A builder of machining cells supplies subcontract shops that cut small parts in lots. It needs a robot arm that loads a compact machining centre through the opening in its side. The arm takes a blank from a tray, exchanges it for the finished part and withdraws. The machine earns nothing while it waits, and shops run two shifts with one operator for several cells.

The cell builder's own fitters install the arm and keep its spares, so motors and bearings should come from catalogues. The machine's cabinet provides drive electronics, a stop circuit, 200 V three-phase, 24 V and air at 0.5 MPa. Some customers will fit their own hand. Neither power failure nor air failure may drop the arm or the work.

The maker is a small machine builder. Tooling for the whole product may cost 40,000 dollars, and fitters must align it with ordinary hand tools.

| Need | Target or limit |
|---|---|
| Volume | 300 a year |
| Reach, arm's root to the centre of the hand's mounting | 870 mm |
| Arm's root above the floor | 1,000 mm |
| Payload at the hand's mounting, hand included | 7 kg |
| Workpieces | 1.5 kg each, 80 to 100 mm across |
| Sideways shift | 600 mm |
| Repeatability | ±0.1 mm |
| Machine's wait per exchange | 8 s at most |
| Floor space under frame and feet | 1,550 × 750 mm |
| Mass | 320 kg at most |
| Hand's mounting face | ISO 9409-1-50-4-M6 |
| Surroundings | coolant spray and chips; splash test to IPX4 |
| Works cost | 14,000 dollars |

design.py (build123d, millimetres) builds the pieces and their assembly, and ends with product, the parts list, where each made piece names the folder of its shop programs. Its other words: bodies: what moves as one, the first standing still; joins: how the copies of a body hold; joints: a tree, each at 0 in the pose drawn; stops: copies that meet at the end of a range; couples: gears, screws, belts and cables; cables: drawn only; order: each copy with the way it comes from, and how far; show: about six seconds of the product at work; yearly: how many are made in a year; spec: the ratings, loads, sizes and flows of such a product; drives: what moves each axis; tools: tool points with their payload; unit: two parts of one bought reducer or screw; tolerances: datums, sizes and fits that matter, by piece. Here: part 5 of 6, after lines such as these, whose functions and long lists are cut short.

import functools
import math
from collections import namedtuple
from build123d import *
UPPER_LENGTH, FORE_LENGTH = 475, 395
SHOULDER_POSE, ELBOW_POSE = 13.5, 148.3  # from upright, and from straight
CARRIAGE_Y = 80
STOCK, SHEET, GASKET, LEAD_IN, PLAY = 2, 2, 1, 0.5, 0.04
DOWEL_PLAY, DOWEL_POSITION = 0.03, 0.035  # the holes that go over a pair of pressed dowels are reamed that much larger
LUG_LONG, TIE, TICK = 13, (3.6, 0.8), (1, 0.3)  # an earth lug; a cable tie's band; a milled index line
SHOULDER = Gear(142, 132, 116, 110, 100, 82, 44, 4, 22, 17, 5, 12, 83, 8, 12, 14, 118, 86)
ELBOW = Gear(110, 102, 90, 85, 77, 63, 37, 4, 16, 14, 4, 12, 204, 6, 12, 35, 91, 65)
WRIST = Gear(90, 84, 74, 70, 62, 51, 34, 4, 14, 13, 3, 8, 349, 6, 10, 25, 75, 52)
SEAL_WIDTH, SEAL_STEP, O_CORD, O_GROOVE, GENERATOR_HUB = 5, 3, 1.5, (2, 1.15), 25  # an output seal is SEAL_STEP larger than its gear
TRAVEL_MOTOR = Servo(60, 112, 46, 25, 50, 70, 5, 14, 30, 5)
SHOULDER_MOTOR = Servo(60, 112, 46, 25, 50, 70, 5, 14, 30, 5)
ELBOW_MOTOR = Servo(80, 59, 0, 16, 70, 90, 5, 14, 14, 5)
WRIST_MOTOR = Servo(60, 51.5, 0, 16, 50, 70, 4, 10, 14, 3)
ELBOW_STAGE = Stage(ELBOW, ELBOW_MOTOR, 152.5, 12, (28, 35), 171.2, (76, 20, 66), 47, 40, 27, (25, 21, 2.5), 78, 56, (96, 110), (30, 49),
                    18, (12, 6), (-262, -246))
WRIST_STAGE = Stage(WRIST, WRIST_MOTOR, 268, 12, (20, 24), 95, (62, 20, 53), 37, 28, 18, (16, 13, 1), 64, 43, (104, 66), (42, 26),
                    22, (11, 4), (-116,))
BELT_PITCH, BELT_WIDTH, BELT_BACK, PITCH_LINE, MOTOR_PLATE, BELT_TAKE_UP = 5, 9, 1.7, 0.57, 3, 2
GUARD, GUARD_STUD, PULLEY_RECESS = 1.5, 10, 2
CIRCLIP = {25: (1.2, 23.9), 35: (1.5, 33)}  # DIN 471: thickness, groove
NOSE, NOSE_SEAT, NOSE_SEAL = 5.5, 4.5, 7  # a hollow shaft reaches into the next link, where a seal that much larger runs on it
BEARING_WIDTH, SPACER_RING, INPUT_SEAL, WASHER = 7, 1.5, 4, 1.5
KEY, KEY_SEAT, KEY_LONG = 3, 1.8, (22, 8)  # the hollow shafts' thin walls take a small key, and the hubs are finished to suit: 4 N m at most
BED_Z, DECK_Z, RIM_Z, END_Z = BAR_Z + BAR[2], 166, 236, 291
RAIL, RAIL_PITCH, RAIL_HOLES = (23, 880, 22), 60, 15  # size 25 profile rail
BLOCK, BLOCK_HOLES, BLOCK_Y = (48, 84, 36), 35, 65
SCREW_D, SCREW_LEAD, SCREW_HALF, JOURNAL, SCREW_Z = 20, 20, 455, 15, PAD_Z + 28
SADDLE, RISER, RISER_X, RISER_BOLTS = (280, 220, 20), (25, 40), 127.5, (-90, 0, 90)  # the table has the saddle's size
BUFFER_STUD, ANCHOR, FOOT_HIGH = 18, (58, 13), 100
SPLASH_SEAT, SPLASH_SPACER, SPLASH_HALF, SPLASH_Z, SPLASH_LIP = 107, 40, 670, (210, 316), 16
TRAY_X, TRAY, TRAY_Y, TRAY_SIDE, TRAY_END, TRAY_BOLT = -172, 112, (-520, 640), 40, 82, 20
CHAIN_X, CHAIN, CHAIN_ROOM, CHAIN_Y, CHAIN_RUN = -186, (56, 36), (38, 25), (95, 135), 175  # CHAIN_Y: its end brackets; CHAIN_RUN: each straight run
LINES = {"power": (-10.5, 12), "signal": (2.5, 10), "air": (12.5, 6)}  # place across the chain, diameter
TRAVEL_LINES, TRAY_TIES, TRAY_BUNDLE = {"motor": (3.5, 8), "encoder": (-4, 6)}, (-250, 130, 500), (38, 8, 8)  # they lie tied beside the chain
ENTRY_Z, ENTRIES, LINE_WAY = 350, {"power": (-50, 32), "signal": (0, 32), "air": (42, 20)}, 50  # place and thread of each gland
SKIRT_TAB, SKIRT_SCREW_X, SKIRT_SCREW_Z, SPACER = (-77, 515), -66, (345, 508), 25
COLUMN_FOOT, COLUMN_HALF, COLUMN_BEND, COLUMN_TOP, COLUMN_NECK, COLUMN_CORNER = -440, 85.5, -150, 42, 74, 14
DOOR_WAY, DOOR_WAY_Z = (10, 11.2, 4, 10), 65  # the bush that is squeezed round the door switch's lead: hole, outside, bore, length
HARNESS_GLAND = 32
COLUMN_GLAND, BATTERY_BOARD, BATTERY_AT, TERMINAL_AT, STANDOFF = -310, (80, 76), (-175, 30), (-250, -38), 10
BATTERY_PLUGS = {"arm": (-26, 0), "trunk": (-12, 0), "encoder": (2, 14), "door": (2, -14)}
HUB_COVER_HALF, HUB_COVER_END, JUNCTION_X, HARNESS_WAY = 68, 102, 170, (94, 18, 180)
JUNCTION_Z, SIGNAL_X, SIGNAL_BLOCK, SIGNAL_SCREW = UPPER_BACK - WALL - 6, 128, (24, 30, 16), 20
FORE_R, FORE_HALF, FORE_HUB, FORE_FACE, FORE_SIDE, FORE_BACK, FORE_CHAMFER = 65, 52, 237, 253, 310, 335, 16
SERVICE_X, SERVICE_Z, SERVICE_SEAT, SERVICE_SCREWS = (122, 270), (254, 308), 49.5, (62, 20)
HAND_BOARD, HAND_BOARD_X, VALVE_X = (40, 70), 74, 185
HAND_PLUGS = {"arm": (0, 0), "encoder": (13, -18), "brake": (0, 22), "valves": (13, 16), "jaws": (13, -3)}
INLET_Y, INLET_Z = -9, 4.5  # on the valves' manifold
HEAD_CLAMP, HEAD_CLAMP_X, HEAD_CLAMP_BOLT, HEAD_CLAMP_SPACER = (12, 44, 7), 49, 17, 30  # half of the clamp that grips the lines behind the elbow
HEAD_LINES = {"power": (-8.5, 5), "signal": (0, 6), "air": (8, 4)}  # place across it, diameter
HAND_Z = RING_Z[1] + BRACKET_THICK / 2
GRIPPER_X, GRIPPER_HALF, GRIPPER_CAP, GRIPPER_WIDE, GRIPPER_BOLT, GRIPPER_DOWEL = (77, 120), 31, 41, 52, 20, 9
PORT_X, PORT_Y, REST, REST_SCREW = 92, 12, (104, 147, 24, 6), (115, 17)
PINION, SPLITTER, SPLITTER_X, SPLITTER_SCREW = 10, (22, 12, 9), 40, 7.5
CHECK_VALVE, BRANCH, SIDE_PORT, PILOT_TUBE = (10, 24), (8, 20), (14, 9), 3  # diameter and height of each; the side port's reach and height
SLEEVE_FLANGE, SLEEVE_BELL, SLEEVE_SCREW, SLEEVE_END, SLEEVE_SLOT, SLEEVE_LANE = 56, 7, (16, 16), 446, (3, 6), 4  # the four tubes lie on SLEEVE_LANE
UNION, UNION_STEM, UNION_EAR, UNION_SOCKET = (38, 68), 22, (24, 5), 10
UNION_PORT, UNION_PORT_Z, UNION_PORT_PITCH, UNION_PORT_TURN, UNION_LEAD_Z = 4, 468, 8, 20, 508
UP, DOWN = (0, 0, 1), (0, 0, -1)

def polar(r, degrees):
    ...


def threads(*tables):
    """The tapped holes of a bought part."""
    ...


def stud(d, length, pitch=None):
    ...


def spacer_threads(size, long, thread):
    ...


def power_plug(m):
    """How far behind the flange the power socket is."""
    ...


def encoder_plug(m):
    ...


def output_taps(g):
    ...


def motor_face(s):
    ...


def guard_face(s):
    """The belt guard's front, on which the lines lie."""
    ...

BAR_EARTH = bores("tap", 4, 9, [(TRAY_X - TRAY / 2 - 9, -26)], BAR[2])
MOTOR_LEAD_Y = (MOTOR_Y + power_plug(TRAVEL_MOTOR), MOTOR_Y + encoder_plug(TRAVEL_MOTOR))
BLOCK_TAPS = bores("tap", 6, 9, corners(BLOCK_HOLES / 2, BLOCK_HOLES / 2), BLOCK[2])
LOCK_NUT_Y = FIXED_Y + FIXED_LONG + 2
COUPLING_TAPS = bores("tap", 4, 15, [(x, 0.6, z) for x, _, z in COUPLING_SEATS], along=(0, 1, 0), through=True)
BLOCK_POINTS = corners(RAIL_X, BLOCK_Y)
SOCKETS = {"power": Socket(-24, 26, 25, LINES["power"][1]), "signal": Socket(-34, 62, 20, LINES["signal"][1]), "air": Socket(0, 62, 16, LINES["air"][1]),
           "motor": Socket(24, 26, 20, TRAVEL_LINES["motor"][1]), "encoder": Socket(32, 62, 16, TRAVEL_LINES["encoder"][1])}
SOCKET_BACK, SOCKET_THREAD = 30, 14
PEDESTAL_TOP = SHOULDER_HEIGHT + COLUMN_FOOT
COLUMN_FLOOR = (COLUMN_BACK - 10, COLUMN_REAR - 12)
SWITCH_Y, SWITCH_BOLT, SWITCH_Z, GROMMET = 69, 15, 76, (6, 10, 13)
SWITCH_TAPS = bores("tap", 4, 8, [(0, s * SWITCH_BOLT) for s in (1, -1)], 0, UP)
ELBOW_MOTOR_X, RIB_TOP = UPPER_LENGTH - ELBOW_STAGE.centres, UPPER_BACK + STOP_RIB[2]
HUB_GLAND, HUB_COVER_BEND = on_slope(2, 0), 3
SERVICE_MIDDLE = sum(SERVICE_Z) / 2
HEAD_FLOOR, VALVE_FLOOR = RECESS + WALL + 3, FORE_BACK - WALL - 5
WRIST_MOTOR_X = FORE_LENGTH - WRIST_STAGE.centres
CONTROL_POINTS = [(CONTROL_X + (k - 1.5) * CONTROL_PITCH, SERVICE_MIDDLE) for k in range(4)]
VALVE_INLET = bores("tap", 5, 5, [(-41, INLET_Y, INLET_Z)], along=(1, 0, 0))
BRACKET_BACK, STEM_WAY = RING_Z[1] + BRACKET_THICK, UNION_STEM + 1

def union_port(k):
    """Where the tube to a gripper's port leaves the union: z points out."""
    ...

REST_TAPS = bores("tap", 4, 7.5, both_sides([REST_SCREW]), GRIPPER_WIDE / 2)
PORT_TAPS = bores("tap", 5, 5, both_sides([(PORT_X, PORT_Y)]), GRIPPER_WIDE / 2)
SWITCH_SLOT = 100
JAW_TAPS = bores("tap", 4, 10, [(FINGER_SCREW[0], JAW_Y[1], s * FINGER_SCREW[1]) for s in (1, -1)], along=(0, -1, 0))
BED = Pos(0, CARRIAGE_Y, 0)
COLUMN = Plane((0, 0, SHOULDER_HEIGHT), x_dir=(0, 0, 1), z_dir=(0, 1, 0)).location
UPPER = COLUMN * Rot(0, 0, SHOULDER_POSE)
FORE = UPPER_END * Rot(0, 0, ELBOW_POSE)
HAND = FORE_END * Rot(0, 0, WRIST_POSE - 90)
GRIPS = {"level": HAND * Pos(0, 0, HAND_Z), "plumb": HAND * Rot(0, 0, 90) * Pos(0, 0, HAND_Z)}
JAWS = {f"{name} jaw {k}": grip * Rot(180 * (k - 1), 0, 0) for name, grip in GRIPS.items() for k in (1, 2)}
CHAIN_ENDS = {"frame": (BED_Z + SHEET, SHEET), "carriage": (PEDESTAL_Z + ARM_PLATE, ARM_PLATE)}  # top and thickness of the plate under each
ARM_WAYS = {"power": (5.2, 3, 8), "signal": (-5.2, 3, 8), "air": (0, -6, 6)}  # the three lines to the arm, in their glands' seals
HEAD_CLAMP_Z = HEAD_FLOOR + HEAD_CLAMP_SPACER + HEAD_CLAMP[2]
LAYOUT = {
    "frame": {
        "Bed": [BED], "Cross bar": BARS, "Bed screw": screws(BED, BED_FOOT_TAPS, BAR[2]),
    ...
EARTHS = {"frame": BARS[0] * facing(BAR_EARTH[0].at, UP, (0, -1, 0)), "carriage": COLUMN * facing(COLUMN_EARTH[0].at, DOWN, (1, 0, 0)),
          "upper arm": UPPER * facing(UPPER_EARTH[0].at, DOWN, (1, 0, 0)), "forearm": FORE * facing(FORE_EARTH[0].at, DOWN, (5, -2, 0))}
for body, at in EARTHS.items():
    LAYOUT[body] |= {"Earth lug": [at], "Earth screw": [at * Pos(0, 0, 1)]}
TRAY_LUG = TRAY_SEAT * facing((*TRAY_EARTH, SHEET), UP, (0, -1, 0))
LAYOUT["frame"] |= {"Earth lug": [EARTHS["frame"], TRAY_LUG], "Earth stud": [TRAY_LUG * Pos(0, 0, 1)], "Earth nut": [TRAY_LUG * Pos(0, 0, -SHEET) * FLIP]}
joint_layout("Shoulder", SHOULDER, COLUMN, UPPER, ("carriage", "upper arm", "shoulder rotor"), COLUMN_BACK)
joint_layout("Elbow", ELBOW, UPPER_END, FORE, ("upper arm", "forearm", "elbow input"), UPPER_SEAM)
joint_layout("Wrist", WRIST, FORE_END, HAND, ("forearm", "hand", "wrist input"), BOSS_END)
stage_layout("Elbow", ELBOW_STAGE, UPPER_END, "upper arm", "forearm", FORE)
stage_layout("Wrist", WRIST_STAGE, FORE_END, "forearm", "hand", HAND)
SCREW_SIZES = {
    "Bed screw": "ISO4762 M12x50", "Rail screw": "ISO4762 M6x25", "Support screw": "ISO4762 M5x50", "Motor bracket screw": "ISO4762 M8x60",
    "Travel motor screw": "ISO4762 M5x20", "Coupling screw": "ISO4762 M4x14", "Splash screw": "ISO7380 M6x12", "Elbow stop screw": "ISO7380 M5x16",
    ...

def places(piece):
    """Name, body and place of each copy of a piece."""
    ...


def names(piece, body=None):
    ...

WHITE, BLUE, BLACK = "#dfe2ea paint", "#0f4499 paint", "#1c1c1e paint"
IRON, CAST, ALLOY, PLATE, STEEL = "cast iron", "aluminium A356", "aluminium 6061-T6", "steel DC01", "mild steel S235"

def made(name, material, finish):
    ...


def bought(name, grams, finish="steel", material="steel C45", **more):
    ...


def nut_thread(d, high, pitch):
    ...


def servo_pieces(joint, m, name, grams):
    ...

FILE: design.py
def gear_pieces(joint, g, name, grams):
    shares = {"flexspline": 0.09, "outer ring": 0.32, "inner ring": 0.29, "circular spline": 0.17, "wave generator": 0.13}
    return {**{f"{joint} {part}": bought(name, round(share * grams), threads=threads(output_taps(g)) if part == "inner ring" else [])
               for part, share in shares.items()},
            f"{joint} O-ring": {"bought": f"ORING {g.o_ring}x{O_CORD}", "material": "rubber NBR"},
            f"{joint} face O-ring": {"bought": f"ORING {g.face_ring}x{O_CORD}", "material": "rubber NBR"},
            f"{joint} output seal": bought(f"slim rotary shaft seal, cut to order, {g.spline}x{g.od + SEAL_STEP}x{SEAL_WIDTH} FKM", g.od // 5,
                                           "#3a2a22 rubber", "rubber FKM")}


def circlip(d):
    return bought(f"circlip DIN 471 {d}x{CIRCLIP[d][0]}", d // 9, "blackened steel", "spring steel", flexible=True)


def cable_tie():
    return bought(f"cable tie {TIE[0]}x100", 0.6, "black plastic", "PA6", flexible=True)


def stage_pieces(joint, s, bearing, belt, brake, sleeve):
    d, screw = s.gear.bore, s.motor.screw
    brake += f", hub finished to bore {d} with a {KEY} mm keyway"
    ring = {"bought": "BEARING 6805"} if d == 25 else bought(f"ball bearing {bearing}-2RS {d}x{s.bearing}x{BEARING_WIDTH}", 14, material="bearing steel 100Cr6")
    return {**made(f"{joint} input housing", ALLOY, "aluminium"), **made(f"{joint} input shaft", "alloy steel 42CrMo4", "blackened steel"),
            **made(f"{joint} motor plate", STEEL, "zinc steel"), **made(f"{joint} belt guard", PLATE, BLACK), f"{joint} tie": cable_tie(),
            f"{joint} guard spacer": bought(f"hexagon spacer M{screw}x{s.spacer}, male and female", 6, "zinc steel",
                                            threads=spacer_threads(screw, s.spacer, GUARD_STUD)),
            **made(f"{joint} cable sleeve", *sleeve), f"{joint} bearing outer ring": ring, f"{joint} bearing inner ring": ring,
            **made(f"{joint} bearing spacer", STEEL, "blackened steel"),
            f"{joint} spacer ring": bought(f"support ring {s.bearing - 5}x{s.bearing}x{SPACER_RING}", s.bearing // 12),
            f"{joint} input seal": bought(f"rotary shaft seal {s.collar}x{s.bearing}x{INPUT_SEAL} NBR", 4, "black rubber", "rubber NBR"),
            f"{joint} brake": bought(brake, 6 * s.brake[0] - 100, "zinc steel"), f"{joint} brake disc": bought(brake, d + 10),
            f"{joint} belt": bought(f"toothed belt HTD {belt}-5M-{BELT_WIDTH}", belt // 25, "black rubber", "rubber CR"),
            f"{joint} pulley": bought(f"toothed pulley HTD 5M, {s.teeth[1]} teeth, finished to bore {d} with a {KEY} mm keyway", 2 * s.teeth[1] - 15,
                                      "aluminium", ALLOY),
            f"{joint} motor pulley": bought(f"toothed pulley HTD 5M, {s.teeth[0]} teeth, finished to bore {s.motor.shaft} with a {s.motor.key} mm keyway"
                                            " and a recess", 2 * s.teeth[0] - 15, "aluminium", ALLOY),
            f"{joint} pulley key": bought(f"parallel key DIN 6885 A 3x3x{KEY_LONG[0]}", 1.5),
            f"{joint} generator key": bought(f"parallel key DIN 6885 A 3x3x{KEY_LONG[1]}", 0.5),
            f"{joint} circlip": circlip(d),
            f"{joint} nose seal": bought(f"rotary shaft seal {d}x{d + NOSE_SEAL}x{INPUT_SEAL} NBR", 3, "black rubber", "rubber NBR"),
            f"{joint} pulley washer": bought(f"shaft end washer 4.3x{s.motor.shaft + 6}x{WASHER}", 3, "zinc steel")}


GUIDE = "linear guide, size 25 profile rail 880 long with two ball blocks, double wipers and lubricators"
BALL_SCREW = "ground ball screw 20x20 with flanged nut, wipers and lubricator"
FIXED_UNIT, FLOAT_UNIT = "screw support BK15 with paired angular-contact bearings", "screw support BF15 with ball bearing"
BRAKE_SERVO = "AC servo motor 200 V 600 W 1.91 N m 3000 rpm with 24 V spring-applied brake and absolute encoder"
GRIPPER_UNIT = "parallel gripper with twin air cylinders, rack and pinion and two 24 V jaw switches, 40 stroke, 110 N at 0.5 MPa"
UNION_UNIT = "rotary union with slip ring, 4 air ways and 6 rings 24 V 2 A, 300 rpm, IP65, with face seal, tube tails and lead"
CONTROL_UNIT = "panel-mount flow control valve for 4 mm tube"
SOCKET_NAMES = {"power": "keyed panel connector M25, 18 poles, 400 V 20 A, IP67, with sealed backshell and cable gland",
                "motor": "keyed panel connector M20, 6 poles, 400 V 20 A, IP67, with sealed backshell and cable gland",
                "signal": "screened panel connector M20, 26 poles, 30 V 2 A, IP67, with sealed backshell and cable gland",
                "encoder": "screened panel connector M16, 8 poles, 30 V 2 A, IP67, with sealed backshell and cable gland",
                "air": "bulkhead push-in union M16 for 6 mm tube"}
BLACK_SCREWS = ("Cover screw", "Pad screw", "Finger screw", "Tip screw", "Gripper screw")

PIECES = {
    **made("Bed", IRON, BLACK), **made("Cross bar", STEEL, BLACK), **made("Motor bracket", ALLOY, "aluminium"), **made("Buffer angle", STEEL, "zinc steel"),
    **made("Splash guard", PLATE, BLACK), **made("Way cover", PLATE, BLACK), **made("Cable tray", PLATE, BLACK), **made("Saddle", STEEL, "blackened steel"),
    **made("Nut bracket", ALLOY, "aluminium"),
    **made("Riser bar", STEEL, "blackened steel"), **made("Table", STEEL, "blackened steel"), **made("Pedestal", IRON, BLACK),
    **made("Cable arm", STEEL, BLACK), **made("Carriage skirt", PLATE, "#f0f0f1 paint"),
    **made("Column", IRON, WHITE), **made("Column cover", PLATE, WHITE), **made("Motor hood", PLATE, WHITE), **made("Duct", PLATE, WHITE),
    **made("Duct shelf", PLATE, WHITE), **made("Hood floor", PLATE, WHITE), **made("Column gasket", "foam", "black rubber"),
    **made("Motor flange", "steel C45", "blackened steel"), **made("Battery board", "FR4", "green plastic"), **made("Hand board", "FR4", "green plastic"),
    **made("Upper arm", CAST, WHITE), **made("Upper arm gasket", "foam", "black rubber"), **made("Upper arm cover", "aluminium 5052-H32", BLUE),
    **made("Hub cover", "aluminium 5052-H32", WHITE),
    **made("Stop block", "TPU", "#d8b648 plastic"), **made("Clamp pad", ALLOY, WHITE), **made("Tab strip", "aluminium 5052-H32", WHITE),
    **made("Shoulder mark", "aluminium 5052-H32", "aluminium"), **made("Elbow mark", "aluminium 5052-H32", "aluminium"),
    **made("Wrist mark", "aluminium 5052-H32", "aluminium"), **made("Elbow stop block", "TPU", "#d8b648 plastic"),
    **made("Forearm", CAST, WHITE), **made("Forearm gasket", "foam", "black rubber"), **made("Forearm cover", "aluminium 5052-H32", BLUE),
    **made("Elbow cover", "aluminium 5052-H32", WHITE), **made("Service plate", PLATE, WHITE),
    **made("Elbow gasket", "foam", "black rubber"), **made("Service gasket", "foam", "black rubber"),
    **made("Wrist ring", ALLOY, "aluminium"), **made("Hand bracket", ALLOY, "aluminium"), **made("Gripper spacer", ALLOY, "aluminium"),
    **made("Work rest", ALLOY, "aluminium"),
    **made("Finger", ALLOY, "aluminium"), **made("Fingertip", "TPU", "#1763c8 plastic"),
    **{name: {"bought": size, "finish": "blackened steel" if name in BLACK_SCREWS or "4762" in size else "zinc steel"} for name, size in SCREW_SIZES.items()},
    "Foot nut": {"bought": "ISO4032 M16"}, "Buffer nut": {"bought": "ISO4032 M6"}, "Clamp nut": {"bought": "ISO4032 M4"}, "Shelf nut": {"bought": "ISO4032 M4"},
    "Earth nut": {"bought": "ISO4032 M4"}, "Levelling nut": {"bought": "ISO4032 M16"},
    "Table dowel": {"bought": "ISO2338 10x70"}, "Pedestal dowel": {"bought": "ISO2338 8x20"},
    "Column dowel": {"bought": "ISO2338 10x24"}, "Bracket dowel": {"bought": "ISO2338 6x12"}, "Gripper dowel": {"bought": "ISO2338 4x24"},
    "Levelling foot": bought("bolt-down levelling foot M16, 80 pad with a lug for an M12 anchor", 570, "zinc steel",
                             threads=[{"male": True, "d": 16, "pitch": 2, "from": (0, 0, 24), "to": (0, 0, FOOT_HIGH)}]),
    "Rail": bought(GUIDE, 2830), "Rail block": bought(GUIDE, 510, threads=threads(BLOCK_TAPS)),
    "Ball screw": bought(BALL_SCREW, 2300, threads=[{"male": True, "d": JOURNAL, "pitch": 1, "from": (0, 0, LOCK_NUT_Y - 3), "to": (0, 0, LOCK_NUT_Y + 12)}]),
    "Ball nut": bought(BALL_SCREW, 450),
    "Fixed support": bought(FIXED_UNIT, 480, "blackened steel"), "Fixed bearing": bought(FIXED_UNIT, 90),
    "Floating support": bought(FLOAT_UNIT, 350, "blackened steel"), "Floating bearing": bought(FLOAT_UNIT, 50),
    "Lock nut": bought("self-locking bearing nut M15x1", 15, "blackened steel", threads=nut_thread(JOURNAL, 8, 1)),
    "Coupling": bought("disc coupling with clamp hubs, bores 12 and 14, 10 N m", 110, "aluminium", ALLOY, threads=threads(COUPLING_TAPS)),
    "Travel buffer": bought("urethane buffer 25x40 on an M6 stud", 28, "#c87a1e plastic", "TPU", threads=[stud(6, BUFFER_STUD)]),
    "Elbow buffer": bought("urethane buffer 18x11 on an M5 stud", 6, "black plastic", "TPU", threads=[stud(5, 5)]),
    **{f"{line.title()} socket": bought(SOCKET_NAMES[line], 4 * s.thread - 30, "nickel", "brass C360", threads=[stud(s.thread, -SOCKET_THREAD, 1.5)])
       for line, s in SOCKETS.items()},
    **{f"{line.title()} socket nut": bought(f"panel nut M{s.thread}x1.5", s.thread // 3, "nickel", "brass C360", threads=nut_thread(s.thread, 5, 1.5))
       for line, s in SOCKETS.items()},
    # A split gland closes round a line that has its plugs on, and they pass its hole.
    **{f"{line.title()} gland": bought(f"split cable gland M{size} for {LINES[line][1]} mm", size - 8, "black plastic", "PA6", threads=[stud(size, 9)])
       for line, (_, size) in ENTRIES.items()},
    **{f"Travel {line} gland": bought(f"split cable gland M20 for {d} mm", 12, "black plastic", "PA6", threads=[stud(20, 9)])
       for line, (_, d) in TRAVEL_LINES.items()},
    "Harness gland": bought("split cable gland M32 with a three-hole seal", 28, "black plastic", "PA6", threads=[stud(HARNESS_GLAND, 9)]),
    "Gland nut": bought("panel nut M32x1.5", 12, "nickel", "brass C360", threads=nut_thread(HARNESS_GLAND, 5, 1.5)),
    "Door lead bush": bought("split sealing bush for a 10 hole and a 4 mm lead", 1, "black rubber", "rubber NBR"),
    "Union rotor": bought(UNION_UNIT, 150, "aluminium", ALLOY), "Union stator": bought(UNION_UNIT, 130),
    "Head clamp": bought("half of a split three-way cable clamp for 4, 5 and 6 mm", 4, "black plastic", "PA6-GF30"),
    "Head clamp spacer": bought("hexagon spacer M4x30, male and female", 8, "zinc steel", threads=spacer_threads(4, HEAD_CLAMP_SPACER, 8)),
    "Chain bracket": bought("closed energy chain 25x38, R120, 740 long, with dividers and two end brackets", 330, "black plastic", "PA6-GF30"),
    "Line clamp": bought("half of a split three-way cable clamp", 20, "black plastic", "PA6"), "Tray tie": cable_tie(),
    "Splash spacer": bought("hexagon spacer M6x40, male and female", 22, "zinc steel", threads=spacer_threads(6, SPLASH_SPACER, 8)),
    "Skirt spacer": bought("hexagon spacer M5x25, male and female", 9, "zinc steel", threads=spacer_threads(5, SPACER, 7)),
    "Board spacer": bought("hexagon spacer M3x10, male and female", 2, "brass", "brass C360", threads=spacer_threads(3, STANDOFF, 5)),
    "Plug block": bought("keyed power plug block, 16 poles, 400 V 20 A, with a coupling for air tube", 45, "grey plastic", "PBT-GF30 V0"),
    "Signal block": bought("screened signal plug block, 24 poles, 30 V 2 A", 30, "nickel", "zinc"),
    "Motor cap": bought("push-in cap for a 55 hole", 6, "#dfe2ea plastic", "PA6"),
    "Door switch": bought("limit switch 24 V 1 A with indicator lamp", 70, "#9fb0c4 paint", "zinc", threads=threads(SWITCH_TAPS)),
    **dict.fromkeys(("Gasket washer", "Elbow gasket washer", "Service gasket washer"), bought("small washer ISO 7092 for M5, 5.3x9x1", 0.3, "zinc steel")),
    "Tip insert": {"bought": "INSERT M4x8"}, "Sleeve insert": {"bought": "INSERT M3x4"}, "Elbow sleeve clip": circlip(ELBOW_STAGE.sleeve[0]),
    "Earth lug": bought("toothed ring lug for M4", 1, "nickel", "brass C260"),
    "Hub plug": bought("screw plug M20x1.5 with a bonded seal", 35, "zinc steel", threads=[stud(20, 11)]),
    "Grommet": bought("grommet 6x10 for 2 mm sheet", 0.6, "black rubber", "rubber NBR"),
    "Shoulder input seal": bought("rotary shaft seal 25x32x4 NBR", 3, "black rubber", "rubber NBR"),
    **servo_pieces("Travel", TRAVEL_MOTOR, BRAKE_SERVO, 1600), "Travel brake": bought(BRAKE_SERVO, 600, "grey paint"),
    **servo_pieces("Shoulder", SHOULDER_MOTOR, BRAKE_SERVO, 1600), "Shoulder brake": bought(BRAKE_SERVO, 600, "grey paint"),
    **servo_pieces("Elbow", ELBOW_MOTOR, "flat AC servo motor 200 V 400 W 1.27 N m 3000 rpm with absolute encoder", 1400),
    **servo_pieces("Wrist", WRIST_MOTOR, "flat AC servo motor 200 V 200 W 0.64 N m 3000 rpm with absolute encoder", 800),
    **gear_pieces("Shoulder", SHOULDER, "strain wave reducer unit size 32, 160:1, with crossed-roller bearing and Oldham coupling", 2900),
    **gear_pieces("Elbow", ELBOW, "hollow strain wave reducer unit size 25, 80:1, with crossed-roller bearing", 1300),
    **gear_pieces("Wrist", WRIST, "hollow strain wave reducer unit size 20, 50:1, with crossed-roller bearing", 810),
    **stage_pieces("Elbow", ELBOW_STAGE, 6807, 500, "hollow spring-applied brake 24 V 9 W, 2.5 N m", ("acetal (POM)", "white plastic")),
    **stage_pieces("Wrist", WRIST_STAGE, 6805, 300, "hollow spring-applied brake 24 V 6 W, 1 N m", ("PA12", "white plastic")),
    "Flow control": bought(CONTROL_UNIT, 28, "#b09a80 nickel", "brass C360", threads=[stud(16, 13, 1)]),
    "Flow knob": bought(CONTROL_UNIT, 3, "black plastic", "PA6"),
    "Control nut": bought("panel nut M16x1", 4, "nickel", "brass C360", threads=nut_thread(16, 4, 1)),
    "Valve block": bought("manifold with two 5/2 double-solenoid poppet valves and a pressure switch, 24 V 0.4 W", 165, "#d9d9d2 plastic", "PBT-GF30",
                          threads=threads(VALVE_INLET)),
    "Check valve": bought("pilot-operated check valve M5, swivel body, for 4 mm tube and a 3 mm pilot tube", 14, "nickel", "brass C360", threads=[stud(5, 4)]),
    "Branch fitting": bought("swivel push-in tee M5 for 4 mm and 3 mm tube", 7, "nickel", "brass C360", threads=[stud(5, 4)]),
    "Gripper": bought(GRIPPER_UNIT, 445, "aluminium", ALLOY, threads=threads(REST_TAPS, PORT_TAPS)),
    "Gripper jaw": bought(GRIPPER_UNIT, 170, "#a8a9a4 aluminium", ALLOY, threads=threads(JAW_TAPS)),
    "Push-in fitting": bought("push-in fitting M5 for 4 mm tube", 3, "nickel", "brass C360", threads=[stud(5, 4)]),
    "Gripper pinion": bought(GRIPPER_UNIT, 4), "Jaw switch": bought(GRIPPER_UNIT, 0.5, "black plastic", "PBT-GF30"),
    "Switch splitter": bought("four-way sensor splitter 24 V 1 A with keyed plugs", 4, "black plastic", "PBT-GF30"),
}


def dowel_holes(*tables):
    """Each pair is reamed in one set-up, and measured."""
    return {"features": [{"at": tuple(h.at + h.along * h.depth / 2), "d": h.d, "size": "H7", "position": DOWEL_POSITION} for t in tables for h in t]}


def point(frame, *p):
    return tuple((frame * Pos(*p)).position)


def way(frame, *v):
    return tuple(Vector(point(frame, *v)) - frame.position)


def hinge(name, on, moves, frame, z, limit=None, pose=0):
    return {"name": name, "type": "hinge", "on": on, "moves": moves, "at": point(frame, 0, 0, z), "axis": (0, 1, 0),
            **({"range": [-limit - pose, limit - pose]} if limit else {})}


def put(frame, direction, travel, *pieces):
    """One step: whole pieces by name, or single copies; they come from that direction of the frame."""
    return {"put": [c for p in pieces for c in (names(p) or [p])], "from": way(frame, *direction), "travel": travel}


def insert(piece, travel=40, body=None):
    """Screws, nuts and pins come in along their own axis: one step for each direction."""
    steps = {}
    for name, on, at in places(piece):
        if body in (None, on):
            steps.setdefault(tuple(round(v, 4) for v in way(at, *UP)), []).append(name)
    return [{"put": together, "from": direction, "travel": travel} for direction, together in steps.items()]


def tied(piece):
    return {"put": names(piece), "in_place": "tied"}


def gear_steps(joint, frame):
    parts = [f"{joint} {part}" for part in ("flexspline", "outer ring", "inner ring", "circular spline", "wave generator")]
    return [put(frame, UP, 70, f"{joint} O-ring"), put(frame, UP, 70, *parts), *insert(f"{joint} ring screw", 60), put(frame, UP, 30, f"{joint} output seal")]


def stage_steps(joint, frame, guard):
    front, rear = ([f"{joint} bearing {ring} ring-{k}" for ring in ("outer", "inner")] for k in (1, 2))
    return [
        {"group": f"{joint} input", "steps": [  # each bearing is pressed by its inner ring, against the collar or the spacer, and slides in the housing
            {"put": names(f"{joint} input shaft")}, put(frame, DOWN, 110, *rear), put(frame, DOWN, 100, f"{joint} bearing spacer"),
            put(frame, DOWN, 130, f"{joint} input housing"), put(frame, DOWN, 60, *front),
            put(frame, UP, 30, f"{joint} spacer ring"), put(frame, UP, 30, f"{joint} input seal"),
            put(frame, (1, 0, 0), 15, f"{joint} pulley key", f"{joint} generator key"), put(frame, DOWN, 50, f"{joint} brake", f"{joint} brake disc"),
            *insert(f"{joint} brake screw"),
            put(frame, DOWN, 30, f"{joint} pulley"), put(frame, DOWN, 10, f"{joint} circlip-1")]},
        put(frame, UP, 130, f"@{joint} input"), *gear_steps(joint, frame), put(frame, UP, 15, f"{joint} circlip-2"),
        {"group": f"{joint} drive", "steps": [
            {"put": [f"{joint} {part}-1" for part in ("motor", "rotor", "encoder")]}, put(frame, DOWN, 30, f"{joint} motor plate"),
            *insert(f"{joint} motor screw"),
            put(frame, DOWN, 30, f"{joint} motor pulley"), *insert(f"{joint} pulley washer"), *insert(f"{joint} pulley screw")]},
        put(frame, DOWN, 120, f"@{joint} drive"),
        {"put": names(f"{joint} belt"), "in_place": "wound"},  # it is endless, and is slipped over the flanges while the motor is loose
        *insert(f"{joint} guard spacer"), *guard, *insert(f"{joint} guard screw", 20), tied(f"{joint} tie")]


def earth_steps(body):
    return [*insert("Earth lug", 10, body), *insert("Earth screw", 15, body)]


def gasket_steps(cover, gasket, washers, frame, side=UP):
    """The gasket is stuck to its cover, with the washers in it."""
    return [{"put": names(cover)}, put(frame, side, 10, gasket), put(frame, side, 10, *washers)]


def cover_group(link, frame):
    return {"group": f"{link} cover", "steps": gasket_steps(f"{link} cover", f"{link} gasket", names("Gasket washer", link.lower()), frame)}


def gripper_steps(k, name):
    jaws = [body for body in JAWS if body.startswith(name)]
    return [put(GRIPS[name], (1, 0, 0), 30, f"Gripper spacer-{k}"),
            put(GRIPS[name], (1, 0, 0), 30, f"Gripper-{k}", f"Gripper pinion-{k}", *[names("Gripper jaw", jaw)[0] for jaw in jaws],
                *names("Jaw switch")[2 * k - 2:2 * k]),
            *[step for jaw in jaws for step in (put(JAWS[jaw], (0, 1, 0), 30, *names("Finger", jaw)), *insert("Finger screw", 20, jaw),
                                                {"group": f"{jaw} tip", "steps": [{"put": names("Fingertip", jaw)}, *insert("Tip insert", 15, jaw)]},
                                                put(JAWS[jaw], (1, 0, 0), 30, f"@{jaw} tip"), *insert("Tip screw", 20, jaw))]]


ORDER = [
    {"put": ["Bed-1"]}, put(BED, DOWN, 30, "Cross bar"), *insert("Bed screw", 60),
    {"group": "feet", "steps": [{"put": names("Levelling foot")}, *insert("Levelling nut", 80)]}, put(BED, DOWN, 70, "@feet"), *insert("Foot nut"),
    put(BED, UP, 90, "Rail"), *insert("Rail screw", 60),
    *[{"put": [n for n, (_, y) in zip(names("Rail block"), BLOCK_POINTS) if y == row], "path": [(0, RAIL[1] / 2 + BLOCK[1] - row, 0), (0, 0, 90)]}
      for row in (-BLOCK_Y, BLOCK_Y)],
    {"group": "ball screw", "steps": [
        {"put": ["Ball screw-1", "Ball nut-1"]}, put(BED, (0, -1, 0), 520, "Nut bracket"), *insert("Ball nut screw"),
        put(BED, (0, 1, 0), 80, "Fixed support", "Fixed bearing"), *insert("Lock nut"), put(BED, (0, -1, 0), 40, "Floating support", "Floating bearing"),
        put(BED, (0, 1, 0), 30, "Coupling")]},
    put(BED, UP, 120, "@ball screw"), *insert("Support screw", 70),
    {"group": "travel drive", "steps": [{"put": ["Motor bracket-1"]}, put(BED, (0, 1, 0), 40, "Travel motor", "Travel rotor", "Travel brake", "Travel encoder"),
                                        *insert("Travel motor screw", 25)]},
    {"put": ["@travel drive"], "path": [(0, 24, 0), (0, 0, 130)]}, *insert("Motor bracket screw", 70), *insert("Coupling screw", 50),
    {"group": "buffers", "steps": [{"put": names("Buffer angle")}, *insert("Travel buffer", 20), *insert("Buffer nut", 15)]}, put(BED, UP, 80, "@buffers"),
    *insert("Angle screw"),
    put(BED, UP, 40, "Saddle"), *insert("Block screw"), *insert("Nut bracket screw"),
    # The saddle is run to the fixed support with the screws of nut and bracket loose, and they are tightened there; then the floating support's, at its end.
    put(BED, UP, 30, "Way cover"), *insert("Way cover screw"),
    put(BED, UP, 30, "Riser bar"),
    {"group": "table", "steps": [{"put": ["Pedestal-1"]}, *insert("Pedestal dowel", 15), put(BED, DOWN, 20, "Table"), *insert("Pedestal screw")]},
    put(BED, UP, 30, "@table"), *insert("Table dowel", 75), *insert("Table screw", 70),
    put(BED, UP, 30, "Cable tray"), *insert("Tray screw", 20), *earth_steps("frame"), *insert("Earth stud", 15), *insert("Earth nut", 10),
    put(BED, (0, 1, 0), 25, *[f"{line.title()} socket" for line in SOCKETS]), *[s for line in SOCKETS for s in insert(f"{line.title()} socket nut", 25)],
    *[s for line in LINES for s in insert(f"{line.title()} gland", 25)], *insert("Travel motor gland", 25), *insert("Travel encoder gland", 25),
    tied("Tray tie"),
    *insert("Splash spacer", 15), put(BED, (1, 0, 0), 30, "Splash guard-1"), put(BED, (-1, 0, 0), 30, "Splash guard-2"), *insert("Splash screw", 15),
    put(BED, UP, 20, "Cable arm"), *insert("Cable arm screw", 20), put(BED, UP, 45, "Chain bracket", *names("Line clamp")[::2]),
    put(BED, UP, 30, *names("Line clamp")[1::2]), *insert("Clamp screw", 50), *insert("Clamp nut", 12),
    *insert("Column dowel", 20), put(BED, UP, 30, "Column"), *insert("Column screw", 50),
    *insert("Board spacer", 15, "carriage"), put(COLUMN, DOWN, 140, "Battery board"), *insert("Board screw", 15, "carriage"),
    put(COLUMN, DOWN, 140, "Plug block-1"), *insert("Plug block screw", 15, "carriage"), *earth_steps("carriage"), *insert("Harness gland", 20, "carriage"),
    put(COLUMN, UP, 60, "Motor flange"), put(COLUMN, DOWN, 120, "Shoulder motor", "Shoulder rotor", "Shoulder brake", "Shoulder encoder"),
    *insert("Shoulder motor screw", 20),
    put(COLUMN, UP, 50, "Shoulder input seal"), *gear_steps("Shoulder", COLUMN), *insert("Generator screw"), *insert("Door lead bush", 15),
    {"group": "upper arm", "steps": [{"put": ["Upper arm-1"]}, *stage_steps("Elbow", UPPER, [put(UPPER, DOWN, 30, "Elbow belt guard")]),
                                     put(UPPER, DOWN, 110, "Plug block-2", "Signal block"), *insert("Plug block screw", 15, "upper arm"),
                                     *insert("Motor cap", 15), *insert("Elbow stop block", 30), *insert("Elbow stop screw", 20),
                                     *earth_steps("upper arm"), put(UPPER, DOWN, 15, "Shoulder face O-ring"), *insert("Hub plug", 20),
                                     *insert("Stop block", 20), *insert("Stop screw", 20), *insert("Clamp pad", 20), *insert("Pad screw", 20),
                                     *insert("Tab strip", 20), *insert("Strip screw", 20)]},
    put(UPPER, UP, 30, "@upper arm"), *insert("Shoulder output screw", 110),
    {"group": "hub cover", "steps": [{"put": ["Hub cover-1"]}, *insert("Harness gland", 20, "upper arm"), *insert("Gland nut", 15)]},
    put(UPPER, UP, 40, "@hub cover"), *insert("Hub cover screw", 20),
    {"group": "forearm", "steps": [
        {"put": ["Forearm-1"]}, put(FORE, DOWN, 30, "Elbow cable sleeve"), put(FORE, DOWN, 110, "Elbow sleeve clip-1"),
        put(FORE, UP, 15, "Elbow sleeve clip-2"),
        put(FORE, DOWN, 110, "Elbow nose seal"), put(FORE, DOWN, 110, "Elbow face O-ring"), *earth_steps("forearm"),
        *stage_steps("Wrist", FORE, [{"group": "wrist guard", "steps": [{"put": ["Wrist cable sleeve-1"]}, *insert("Sleeve insert", 10),
                                                                        put(FORE, DOWN, 10, "Wrist belt guard"), *insert("Sleeve screw", 10)]},
                                     put(FORE, DOWN, 200, "@wrist guard")]),
        {"group": "valves", "steps": [{"put": ["Valve block-1"]}, *insert("Push-in fitting", 10)]}, put(FORE, DOWN, 90, "@valves"),
        *insert("Valve screw", 20), *insert("Elbow buffer", 15),
        {"group": "service plate", "steps": [*gasket_steps("Service plate", "Service gasket", names("Service gasket washer"), FORE, (0, 1, 0)),
                                             put(FORE, (0, -1, 0), 20, "Flow control", "Flow knob"), *insert("Control nut", 15)]},
        put(FORE, (0, -1, 0), 25, "@service plate"), *insert("Service screw", 20),
        cover_group("Forearm", FORE), put(FORE, DOWN, 30, "@Forearm cover"), *insert("Cover screw", 20, "forearm")]},
    put(FORE, UP, 110, "@forearm"), *insert("Elbow output screw", 110),
    *insert("Board spacer", 15, "forearm"), put(FORE, UP, 60, "Hand board"), *insert("Board screw", 15, "forearm"),
    *insert("Head clamp spacer", 15), put(FORE, UP, 30, "Head clamp-1"), put(FORE, UP, 30, "Head clamp-2"), *insert("Head clamp screw", 25),
    {"group": "elbow cover", "steps": gasket_steps("Elbow cover", "Elbow gasket", names("Elbow gasket washer"), FORE, DOWN)},
    put(FORE, UP, 20, "@elbow cover"), *insert("Elbow cover screw", 20),
    *insert("Shoulder mark", 20), *[put(at, (0, 1, 0), 20, name) for piece in ("Elbow mark", "Wrist mark") for name, _, at in places(piece)],
    *insert("Mark screw", 15),
    {"group": "wrist ring", "steps": [{"put": ["Wrist ring-1"]}, put(HAND, DOWN, 20, "Wrist nose seal"), put(HAND, DOWN, 20, "Wrist face O-ring")]},
    put(HAND, UP, 130, "@wrist ring"), *insert("Wrist output screw", 70),
    *insert("Bracket dowel", 15), put(HAND, UP, 20, "Hand bracket"), *insert("Bracket screw"),
    put(HAND, UP, 25, "Union rotor", "Union stator"), *insert("Union screw", 20), *insert("Gripper dowel", 15),
    *gripper_steps(1, "level"), *gripper_steps(2, "plumb"), *insert("Gripper screw", 70),
    *insert("Check valve", 15), *insert("Branch fitting", 15), *insert("Switch splitter", 10), *insert("Splitter screw", 20),
    put(HAND, UP, 20, "Work rest"), *insert("Rest screw", 20),
    cover_group("Upper arm", UPPER), {"put": ["@Upper arm cover"], "path": [way(UPPER, 0, 0, -10), way(UPPER, 60, 0, 0), way(UPPER, 0, 0, -40)]},
    *insert("Cover screw", 20, "upper arm"),
    {"group": "shelf", "steps": [{"put": ["Duct shelf-1"]}, *insert("Grommet", 10), *insert("Door switch", 20), *insert("Switch screw", 15),
                                 put(COLUMN, (1, 0, 0), 70, "Duct"), *insert("Shelf screw", 15), *insert("Shelf nut", 10)]},
    put(COLUMN, (1, 0, 0), 50, "@shelf"), *insert("Duct screw", 20),
    {"group": "hood", "steps": [{"put": ["Column cover-1"]}, put(COLUMN, DOWN, 20, "Motor hood"), put(COLUMN, (-1, 0, 0), 20, "Hood floor")]},
    {"group": "column cover", "steps": [{"put": ["@hood"]}, put(COLUMN, UP, 10, "Column gasket"), put(COLUMN, UP, 10, *names("Gasket washer", "carriage"))]},
    put(COLUMN, DOWN, 130, "@column cover"), *insert("Column cover screw", 20),
    *insert("Skirt spacer", 15), put(BED, (1, 0, 0), 190, "Carriage skirt"), *insert("Skirt screw", 15),
]

# ================================================================ Cables and air lines
def run(body, frame, d, *route):
    """A cable's points on one body: straight runs between the corners of the route, bent at three diameters."""
    route = [Vector(point(frame, *p)) for p in route]
    ways = [(b - a).normalized() for a, b in zip(route, route[1:])]
    spots, r = [(route[0], ways[0])], 3.05 * d
    for corner, a, b in zip(route[1:], ways, ways[1:]):
        half = math.radians(a.get_angle(b)) / 2
        middle = [(corner + (b - a).normalized() * r * (1 / math.cos(half) - 1), (a + b).normalized())] if half > 0.4 else []
        spots += [(corner - a * r * math.tan(half), a), *middle, (corner + b * r * math.tan(half), b)]
    return [[body, tuple(p), tuple(v)] for p, v in [*spots, (route[-1], ways[-1])]]


def cable(d, finish, *runs):
    """runs: (body, frame, corner, corner, ...); between two runs the cable is free to follow the joint."""
    return {"d": d, "finish": finish, "through": [spot for body, frame, *route in runs for spot in run(body, frame, d, *route)]}


POWER, SIGNAL, AIR, EARTH = "#202022 rubber", "#55585e rubber", "#2a2f3a plastic", "#7fa828 plastic"
SOCKET_END, (TRAY_RUN, LOOP_RUN) = TRAY_Y[0] + SHEET + SOCKET_BACK, (z + CHAIN[1] / 2 for z, _ in CHAIN_ENDS.values())
LOOP_Y = CHAIN_Y[1] + CHAIN_RUN  # the chain's bend rolls half as far as the carriage runs; its radius is ten times the power line's diameter
LOOP_START, LOOP_CREST = 165, (-175, -43, 308)  # the shoulder's free loop: its slack keeps the bends wide at both ends of the swing
RISERS = {"power": (-8, 67), "signal": (10, 72), "air": (-2, 88)}  # in the column's foot
FORE_RUN, BOARD_FACE = guard_face(WRIST_STAGE) - 2.1, HEAD_FLOOR + STANDOFF + 1.6
ELBOW_LANES = {"power": (-5.7, 5), "signal": (0, 6), "air": (5.2, 4), "brake": (9.4, 4)}  # place on the belt guard, diameter
TUBE_LANES, WRIST_LANES = (8.4, 4.2, -4.2, -8.4), (90, 150, 210, 270)  # on the belt guard, and round the sleeve


def from_socket(line, x, z):
    """Out of a socket's backshell to a lane in the tray; the lines of the upper row come down behind those of the lower."""
    s = SOCKETS[line]
    start, high, upper = TRAY_X + s.x, BED_Z + s.z, s.z > TRAY_SIDE
    return ((start, SOCKET_END, high), (start, SOCKET_END + 20, high), *[(x, SOCKET_END + 100, high)] * upper, (x, SOCKET_END + 100 + 100 * upper, z))


def trunk(line):
    """From the connector plate along the tray, through the chain and up the pedestal."""
    x, y, (u, v) = CHAIN_X + LINES[line][0], ENTRIES[line][0], RISERS[line]
    return [("frame", BED, *from_socket(line, x, TRAY_RUN), (x, LOOP_Y, TRAY_RUN)),
            ("carriage", BED, (x, LOOP_Y, LOOP_RUN), (x, y, LOOP_RUN), (-RISER_X, y, ENTRY_Z), (u, y, ENTRY_Z), (u, y, ENTRY_Z + 70),
             (u, v - CARRIAGE_Y, PEDESTAL_TOP - 60), (u, v - CARRIAGE_Y, PEDESTAL_TOP + 20))]


def travel_lead(line, end):
    """Along the tray's floor, and under the splash guard into the bed."""
    (lane, d), y, out = TRAVEL_LINES[line], dict(zip(TRAVEL_LINES, MOTOR_LEAD_Y))[line], TRAY_X + 7
    x, z = TRAY_X + TRAY_BUNDLE[0] + lane, BED_Z + SHEET + d / 2
    return "frame", BED, *from_socket(line, x, z), (x, y - 70, z), (out, y, z + 45), (out, y, SCREW_Z), (end, y, SCREW_Z)


def shoulder_loop(line, *inside):
    """Out of the column's back, in a free loop to the gland behind the shoulder, and on into the upper arm. The lines are rated for flexing."""
    (u, v, _), (x, y, z) = ARM_WAYS[line], LOOP_CREST
    on_gland = lambda out: tuple(HUB_GLAND.from_local_coords((-u, v, out)))
    return [("carriage", COLUMN, *inside, (COLUMN_GLAND + u, v, LOOP_START)), ("carriage", COLUMN, (x - 2, y + v, z - u), (x + 2, y + v, z - u)),
            ("upper arm", UPPER, on_gland(24), on_gland(-37 - u), (70, 1.4 * v, 200 - 1.5 * u))]


def on_guard(line, x):
    lane, d = ELBOW_LANES[line]
    return x, lane, guard_face(ELBOW_STAGE) - d / 2


def from_block(line, x, face):
    """From a plug block's face to the elbow's belt guard."""
    return (x, ELBOW_LANES[line][0], face), on_guard(line, x)


def through_elbow(line, x, face):
    corner = on_guard(line, UPPER_LENGTH + 4.8)
    return "upper arm", UPPER, *from_block(line, x, face), corner, (*corner[:2], corner[2] + 26)


def elbow_exit(line, *after):
    """The lines twist from the last tie, through the sleeve, to the clamp in the forearm's head: 160 degrees in 0.46 m."""
    lane, place, z = ELBOW_LANES[line][0], HEAD_LINES[line][0], HEAD_CLAMP_Z
    return (("forearm", FORE * Rot(0, 0, -ELBOW_POSE / 2), (0, lane, 215), (0, lane, 217)),
            ("forearm", FORE, (0, lane, FORE_FACE + 10), (0, place, z), *after))


def on_battery_board(plug, z=COLUMN_FLOOR[1] - STANDOFF - 1.6):
    return BATTERY_AT[0] + BATTERY_PLUGS[plug][0], BATTERY_AT[1] - BATTERY_PLUGS[plug][1], z


def on_hand_board(plug, z=BOARD_FACE):
    return HAND_BOARD_X + HAND_PLUGS[plug][0], HAND_PLUGS[plug][1], z


def from_riser(line):
    return (COLUMN_FOOT + 25, *RISERS[line]), (COLUMN_FOOT + 45, *RISERS[line])


def joined(runs, *more):
    """The last run, carried on through more corners."""
    return *runs[:-1], (*runs[-1], *more)

def gripper_tubes(k):
    """From a valve to its flow control, from there through the wrist's sleeve to the union, and from the union to a gripper's port."""
    x, y, z, valve = CONTROL_POINTS[k][0], 10 - SERVICE_SEAT, SERVICE_MIDDLE, VALVE_X + 17 * (k - 1.5)
    lane, (u, v), (far, wide) = TUBE_LANES[k], polar(SLEEVE_LANE, WRIST_LANES[k]), polar(33, WRIST_LANES[k])
    port = Rot(0, 0, 90 * (k // 2)) * Pos(PORT_X - SIDE_PORT[0], -PORT_Y * (-1) ** k, HAND_Z + GRIPPER_WIDE / 2 + SIDE_PORT[1])
    return [cable(4, AIR, ("forearm", FORE, (valve, 0, VALVE_FLOOR - 26), (valve, 0, z + 4), (x, -24, z + 4), (x, y, z + 4))),
            cable(4, AIR, ("forearm", FORE, (x, y, z - 4), (x, lane, z - 4), (x + 26, lane, FORE_RUN), (WRIST_MOTOR_X, lane, FORE_RUN),
                           (FORE_LENGTH + far, wide, FORE_RUN), (FORE_LENGTH + u, v, FORE_RUN), (FORE_LENGTH + u, v, SLEEVE_END))),
            cable(4, AIR, ("hand", HAND, point(union_port(k), 0, 0, 0), point(union_port(k), 0, 0, 16), point(port, -10, 0, 0), point(port, 7, 0, 0)))]


def pilot_tube(grip):
    face = GRIPPER_WIDE / 2
    top = face + CHECK_VALVE[1] + 11
    return cable(PILOT_TUBE, AIR, ("hand", grip, (PORT_X, -PORT_Y, face + BRANCH[1] - 6), (PORT_X, -PORT_Y, top), (PORT_X, PORT_Y, top),
                                   (PORT_X, PORT_Y, face + CHECK_VALVE[1] - 6)))


def jaw_lead(gripper, side, *start):
    turned, z = Rot(0, 0, 90 * gripper), HAND_Z + GRIPPER_WIDE / 2 + 1.5
    return cable(2.5, SIGNAL, ("hand", HAND, *[(*p, BRACKET_BACK + 4) for p in start],
                               *[tuple((turned * Pos(x, 22 * side, z + up)).position) for x, up in ((62, 1.5), (SWITCH_SLOT - 2, 0.5))]))


def earth_lead(body, frame, *route, lug=None):
    """From a link's earth lug to the plug or socket that brings the earth core."""
    start = [point(frame.inverse() * (lug or EARTHS[body]), x, 0, 2) for x in (LUG_LONG, LUG_LONG + 12)]
    return cable(3, EARTH, (body, frame, *start[:1 + (len(route) > 1)], *route))


(TX, TY), BLOCK_FACE, JUNCTION_FACE, SIGNAL_FACE = TERMINAL_AT, COLUMN_FLOOR[1] - 24, JUNCTION_Z - 24, JUNCTION_Z - SIGNAL_BLOCK[2]
ELBOW_PLUGS, WRIST_PLUGS = ([motor_face(s) + plug(s.motor) for plug in (power_plug, encoder_plug)] for s in (ELBOW_STAGE, WRIST_STAGE))
POWER_SHELL = TRAY_X + SOCKETS["power"].x - 11, SOCKET_END - 15, BED_Z + SOCKETS["power"].z  # its earth terminal
# The drivers stand in the machine's cabinet; every line ends at the tray's five sockets, in a sealed backshell.
# 200 V three-phase, 10 A, by the motor socket and the power socket: servo amplifiers for travel (4.4 A, peak 17 A), shoulder (4.4 A, 17 A),
#     elbow (2.6 A, 8 A) and wrist (1.6 A, 5 A); cores of 0.75 mm2 to the large motors and 0.5 mm2 to the small. Each amplifier trips on overload,
#     and a 16 A breaker guards all four. The earth core reaches each motor, and a lug on frame, tray, column, upper arm and forearm.
#     Of the plug blocks' 16 poles, the column's uses 14 and the upper arm's 9.
# Each 24 V and 5 V rail has a fuse of 2 A in the cabinet.
# 24 V, 1.6 A, from four brake relays: travel brake by its motor's lead, shoulder and elbow brake by the power line and the plug blocks,
#     wrist brake by the signal line and both boards, with a return core of its own.
# 24 V, 0.4 A, by the signal socket: four valve outputs, four jaw inputs (over the union's slip ring), the pressure switch, the door input and two
#     step-down converters, by the battery board and the hand board. Its 0 V is the amplifiers' signal ground.
# 5 V within 2%, 0.15 A for each absolute encoder: the battery board's converter feeds shoulder and elbow (4.86 V at the least, on cores of 0.14 mm2),
#     the hand board's the wrist, and the travel's amplifier its own. Each has a twisted pair; the 3.6 V cell on the battery board keeps their count.
#     The signal lines are screened, and branch in a block of their own: 22 of its 24 poles, with the screen.
# Air at 0.5 MPa by the air socket, the upper arm's plug block, the valves, the flow controls and the union. The valves stay put without power,
#     each gripper's check valve keeps its grip without supply or with a burst tube, and the pressure switch then stops the cycle.
# The stop buttons of pendant and machine brake all four axes by their motors (stop category 1); then two contactors open the 200 V rail,
#     the amplifiers short the windings and the brake relays drop. Without power, its brake alone stops the carriage in about 90.
CABLES = [
    cable(CHAIN[1], "#151516 plastic", ("frame", BED, (CHAIN_X, CHAIN_Y[1], TRAY_RUN), (CHAIN_X, LOOP_Y, TRAY_RUN)),
          ("carriage", BED, (CHAIN_X, LOOP_Y, LOOP_RUN), (CHAIN_X, CHAIN_Y[1], LOOP_RUN))),
    # Travel: motor, brake, encoder
    cable(8, POWER, travel_lead("motor", -38)),
    cable(4, POWER, ("frame", BED, *[(x, MOTOR_LEAD_Y[0] + y, SCREW_Z + 6) for x, y in ((-38, 5), (-56, 5), (-56, 32), (-30, 32))])),
    cable(6, SIGNAL, travel_lead("encoder", -34)),
    # To the column, and the air on through the arm
    cable(12, POWER, *trunk("power"), ("carriage", COLUMN, *from_riser("power"), (-335, TY - 10, 55), (TX, TY - 10, 55), (TX, TY - 10, BLOCK_FACE))),
    cable(10, SIGNAL, *trunk("signal"), ("carriage", COLUMN, *from_riser("signal"), (-330, BATTERY_AT[1], 62), on_battery_board("trunk", 62),
                                         on_battery_board("trunk"))),
    cable(6, AIR, *trunk("air"), *joined(shoulder_loop("air", *from_riser("air"), (COLUMN_GLAND + ARM_WAYS["air"][0], ARM_WAYS["air"][1], RISERS["air"][1])),
                                         (95, -8, 211), (JUNCTION_X - 14, -8, 213))),
    cable(4, AIR, through_elbow("air", JUNCTION_X, JUNCTION_FACE),
          *elbow_exit("air", (85, HEAD_LINES["air"][0], HEAD_CLAMP_Z), *[(x, 8 - INLET_Y, VALVE_FLOOR - INLET_Z) for x in (118, 140)])),
    # Shoulder: motor, brake, encoder; and the door switch
    cable(8, POWER, ("carriage", COLUMN, (TX + 14, TY - 8, 118), (TX + 45, TY - 8, 118), (-110, 0, 30), (-35, 0, 30), (-35, 0, -21))),
    cable(5, POWER, ("carriage", COLUMN, (TX + 14, TY + 8, 118), (TX + 35, TY + 8, 118), (-130, -14, 30), (-47, -14, 30), (-47, -14, -60), (-30, -14, -60))),
    cable(6, SIGNAL, ("carriage", COLUMN, on_battery_board("encoder"), on_battery_board("encoder", 30), (-35, 16, 30), (-35, 16, -45), (-33.5, 3, -72),
                      (-33.5, 3, -84))),
    cable(4, SIGNAL, ("carriage", COLUMN, on_battery_board("door"), on_battery_board("door", 20), (17, 37, 20), (34.5, 19, 24), (34.5, 0, 42),
                      (34.5, 0, DOOR_WAY_Z), (108, 0, DOOR_WAY_Z), (108, SWITCH_Y - 21, SWITCH_Z))),
    # To the upper arm's plug block and its signal block
    cable(8, POWER, *joined(shoulder_loop("power", (TX, TY + 8, BLOCK_FACE), (TX, TY + 8, 82), (COLUMN_GLAND + ARM_WAYS["power"][0], ARM_WAYS["power"][1], 82)),
                            (95, 8, 211), (JUNCTION_X - 14, 8, 213))),
    cable(8, SIGNAL, *joined(shoulder_loop("signal", on_battery_board("arm"), on_battery_board("arm", 72),
                                           (COLUMN_GLAND + ARM_WAYS["signal"][0], ARM_WAYS["signal"][1], 72)),
                             (92, 4, 224), (SIGNAL_X - SIGNAL_BLOCK[0] / 2, 4, 224))),
    # Elbow: motor, encoder, brake
    cable(8, POWER, ("upper arm", UPPER, (JUNCTION_X + 14, 0, 214), (205, 0, 214), (230, 0, ELBOW_PLUGS[0]), (ELBOW_MOTOR_X - 48, 0, ELBOW_PLUGS[0]))),
    cable(6, SIGNAL, ("upper arm", UPPER, (SIGNAL_X, SIGNAL_BLOCK[1] / 2, 221), (SIGNAL_X, 38, 221), (215, 38, 221), (238, 0, ELBOW_PLUGS[1]),
                      (ELBOW_MOTOR_X - 44, 0, ELBOW_PLUGS[1]))),
    cable(4, POWER, ("upper arm", UPPER, *from_block("brake", JUNCTION_X + 8, JUNCTION_FACE), on_guard("brake", 345), (362, 44, on_guard("brake", 0)[2]),
                     (362, 44, 174), (385, 20, 174), (UPPER_LENGTH - 32.3, 20, 174))),
    # Through the elbow: the wrist motor, and the signals to the hand board
    cable(5, POWER, through_elbow("power", JUNCTION_X, JUNCTION_FACE),
          *elbow_exit("power", (63, HEAD_LINES["power"][0], HEAD_CLAMP_Z), (82, -28, HEAD_CLAMP_Z), (120, -28, 312), (160, -15, 311), (224, -15, 311),
                      (246, 0, WRIST_PLUGS[0]), (WRIST_MOTOR_X - 38, 0, WRIST_PLUGS[0]))),
    cable(6, SIGNAL, through_elbow("signal", SIGNAL_X, SIGNAL_FACE),
          *elbow_exit("signal", on_hand_board("arm", HEAD_CLAMP_Z), on_hand_board("arm", BOARD_FACE + 6))),
    # From the hand board: wrist encoder, wrist brake (along the wall, outside the guard's spacers), valves and pressure switch, jaw switches
    cable(5, SIGNAL, ("forearm", FORE, on_hand_board("encoder"), on_hand_board("encoder", 321), (228, -17, 321), (247, -4, 321), (258, 0, WRIST_PLUGS[1] - 2),
                      (WRIST_MOTOR_X - 34, 0, WRIST_PLUGS[1]))),
    cable(4, POWER, ("forearm", FORE, on_hand_board("brake"), on_hand_board("brake", 320), (118, 34, 316), (130, 35.5, 268), (350, 35.5, 268), (366, 38, 290),
                     (FORE_LENGTH - 15.5, 26.8, 292))),
    cable(4, SIGNAL, ("forearm", FORE, on_hand_board("valves"), on_hand_board("valves", 314), (115, 16, 314), (140, 16, 304), (VALVE_X - 30, 16, 304))),
    cable(3.5, SIGNAL, ("forearm", FORE, on_hand_board("jaws"), on_hand_board("jaws", 314), (120, -4, 314), (120, 0, FORE_RUN), (FORE_LENGTH, 0, FORE_RUN),
                        (FORE_LENGTH, 0, SLEEVE_END))),
    cable(3.5, SIGNAL, ("hand", HAND, (UNION[0] / 2, 0, UNION_LEAD_Z), (SPLITTER_X, 0, UNION_LEAD_Z), (SPLITTER_X, 0, BRACKET_BACK + SPLITTER[2]))),
    earth_lead("frame", BED, (BAR_EARTH[0].at.X, *POWER_SHELL[1:]), POWER_SHELL),
    earth_lead("frame", BED, (POWER_SHELL[0] - 15, POWER_SHELL[1], POWER_SHELL[2] - 12), (POWER_SHELL[0] + 1, POWER_SHELL[1], POWER_SHELL[2] - 4.6),
               lug=TRAY_LUG),
    earth_lead("carriage", COLUMN, (TX - 14, TY - 14, 127)),
    earth_lead("upper arm", UPPER, (204, -38, 227), (204, -14, 226), (JUNCTION_X + 14, -14, 226)),
    earth_lead("forearm", FORE, (WRIST_MOTOR_X - 38, 6, WRIST_PLUGS[0] + 3)),
    *[tube for k in range(4) for tube in gripper_tubes(k)], *[pilot_tube(grip) for grip in GRIPS.values()],
    *[jaw_lead(0, side, (SPLITTER_X + SPLITTER[1] / 2, 3 * side), (SPLITTER_X + 13, 3 * side)) for side in (1, -1)],
    jaw_lead(1, -1, (SPLITTER_X + 3, SPLITTER[0] / 2), (SPLITTER_X + 3, 22), (22, 42)),
    jaw_lead(1, 1, (SPLITTER_X - 3, SPLITTER[0] / 2), (SPLITTER_X - 3, 17), (10, 35), (-22, 44)),
]

product = {
    "name": "Four-axis loading arm for a machining centre",
    "yearly": 300,
    "pieces": PIECES,
    "bodies": {body: [name for piece in pieces for name in names(piece, body)] for body, pieces in LAYOUT.items()},
    "joins": [
        # TIG, tight all round; the hood's own seams and corners are filled with them
        ["Motor hood-1", "Column cover-1", "weld"], ["Hood floor-1", "Motor hood-1", "weld"], ["Hood floor-1", "Column cover-1", "weld"],
        ["Coupling-1", "Ball screw-1", "clamp"], ["Coupling-1", "Travel rotor-1", "clamp"], ["Grommet-1", "Duct shelf-1", "snap"],
        ["Floating bearing-1", "Ball screw-1", "press"],  # the circlip that comes with its support isn't drawn
        ["Elbow nose seal-1", "Forearm-1", "press"], ["Wrist nose seal-1", "Wrist ring-1", "press"],
        *[[knob, control, "press"] for knob, control in zip(names("Flow knob"), names("Flow control"))],  # as sold
        *[[clip, "Elbow cable sleeve-1", "snap"] for clip in names("Elbow sleeve clip")],
        *[[nut, *names("Fingertip", body), "press"] for nut, body, _ in places("Tip insert")],  # their knurls are melted in
        *[[nut, "Wrist cable sleeve-1", "press"] for nut in names("Sleeve insert")],
        *[[f"{link} gasket-1", f"{link} cover-1", "glue"] for link in ("Column", "Upper arm", "Forearm", "Elbow")],  # self-adhesive
        ["Service gasket-1", "Service plate-1", "glue"], ["Motor cap-1", "Upper arm-1", "press"],
        *[[tie, f"{j} belt guard-1", "tie"] for j in ("Elbow", "Wrist") for tie in names(f"{j} tie")],
        *[[tie, "Cable tray-1", "tie"] for tie in names("Tray tie")],
        ["Shoulder input seal-1", "Motor flange-1", "press"], ["Shoulder output seal-1", "Column-1", "press"], ["Elbow output seal-1", "Upper arm-1", "press"],
        ["Wrist output seal-1", "Forearm-1", "press"],
        ["Elbow cable sleeve-1", "Forearm-1", "press"], ["Door lead bush-1", "Column-1", "press"],
        *[[f"{j} input seal-1", f"{j} input housing-1", "press"] for j in ("Elbow", "Wrist")],
        *[[ring, f"{j} input shaft-1", "press"] for j in ("Elbow", "Wrist") for ring in names(f"{j} bearing inner ring")],
        *[[f"{j} circlip-{k}", f"{j} input shaft-1", "snap"] for j in ("Elbow", "Wrist") for k in (1, 2)],
        *[[dowel, "Pedestal-1", "press"] for dowel in names("Column dowel")], ["Bracket dowel-1", "Wrist ring-1", "press"],
        *[[dowel, "Hand bracket-1", "press"] for dowel in names("Gripper dowel")],
        *[[dowel, "Saddle-1", "press"] for dowel in names("Table dowel")], *[[dowel, "Pedestal-1", "press"] for dowel in names("Pedestal dowel")],
    ],
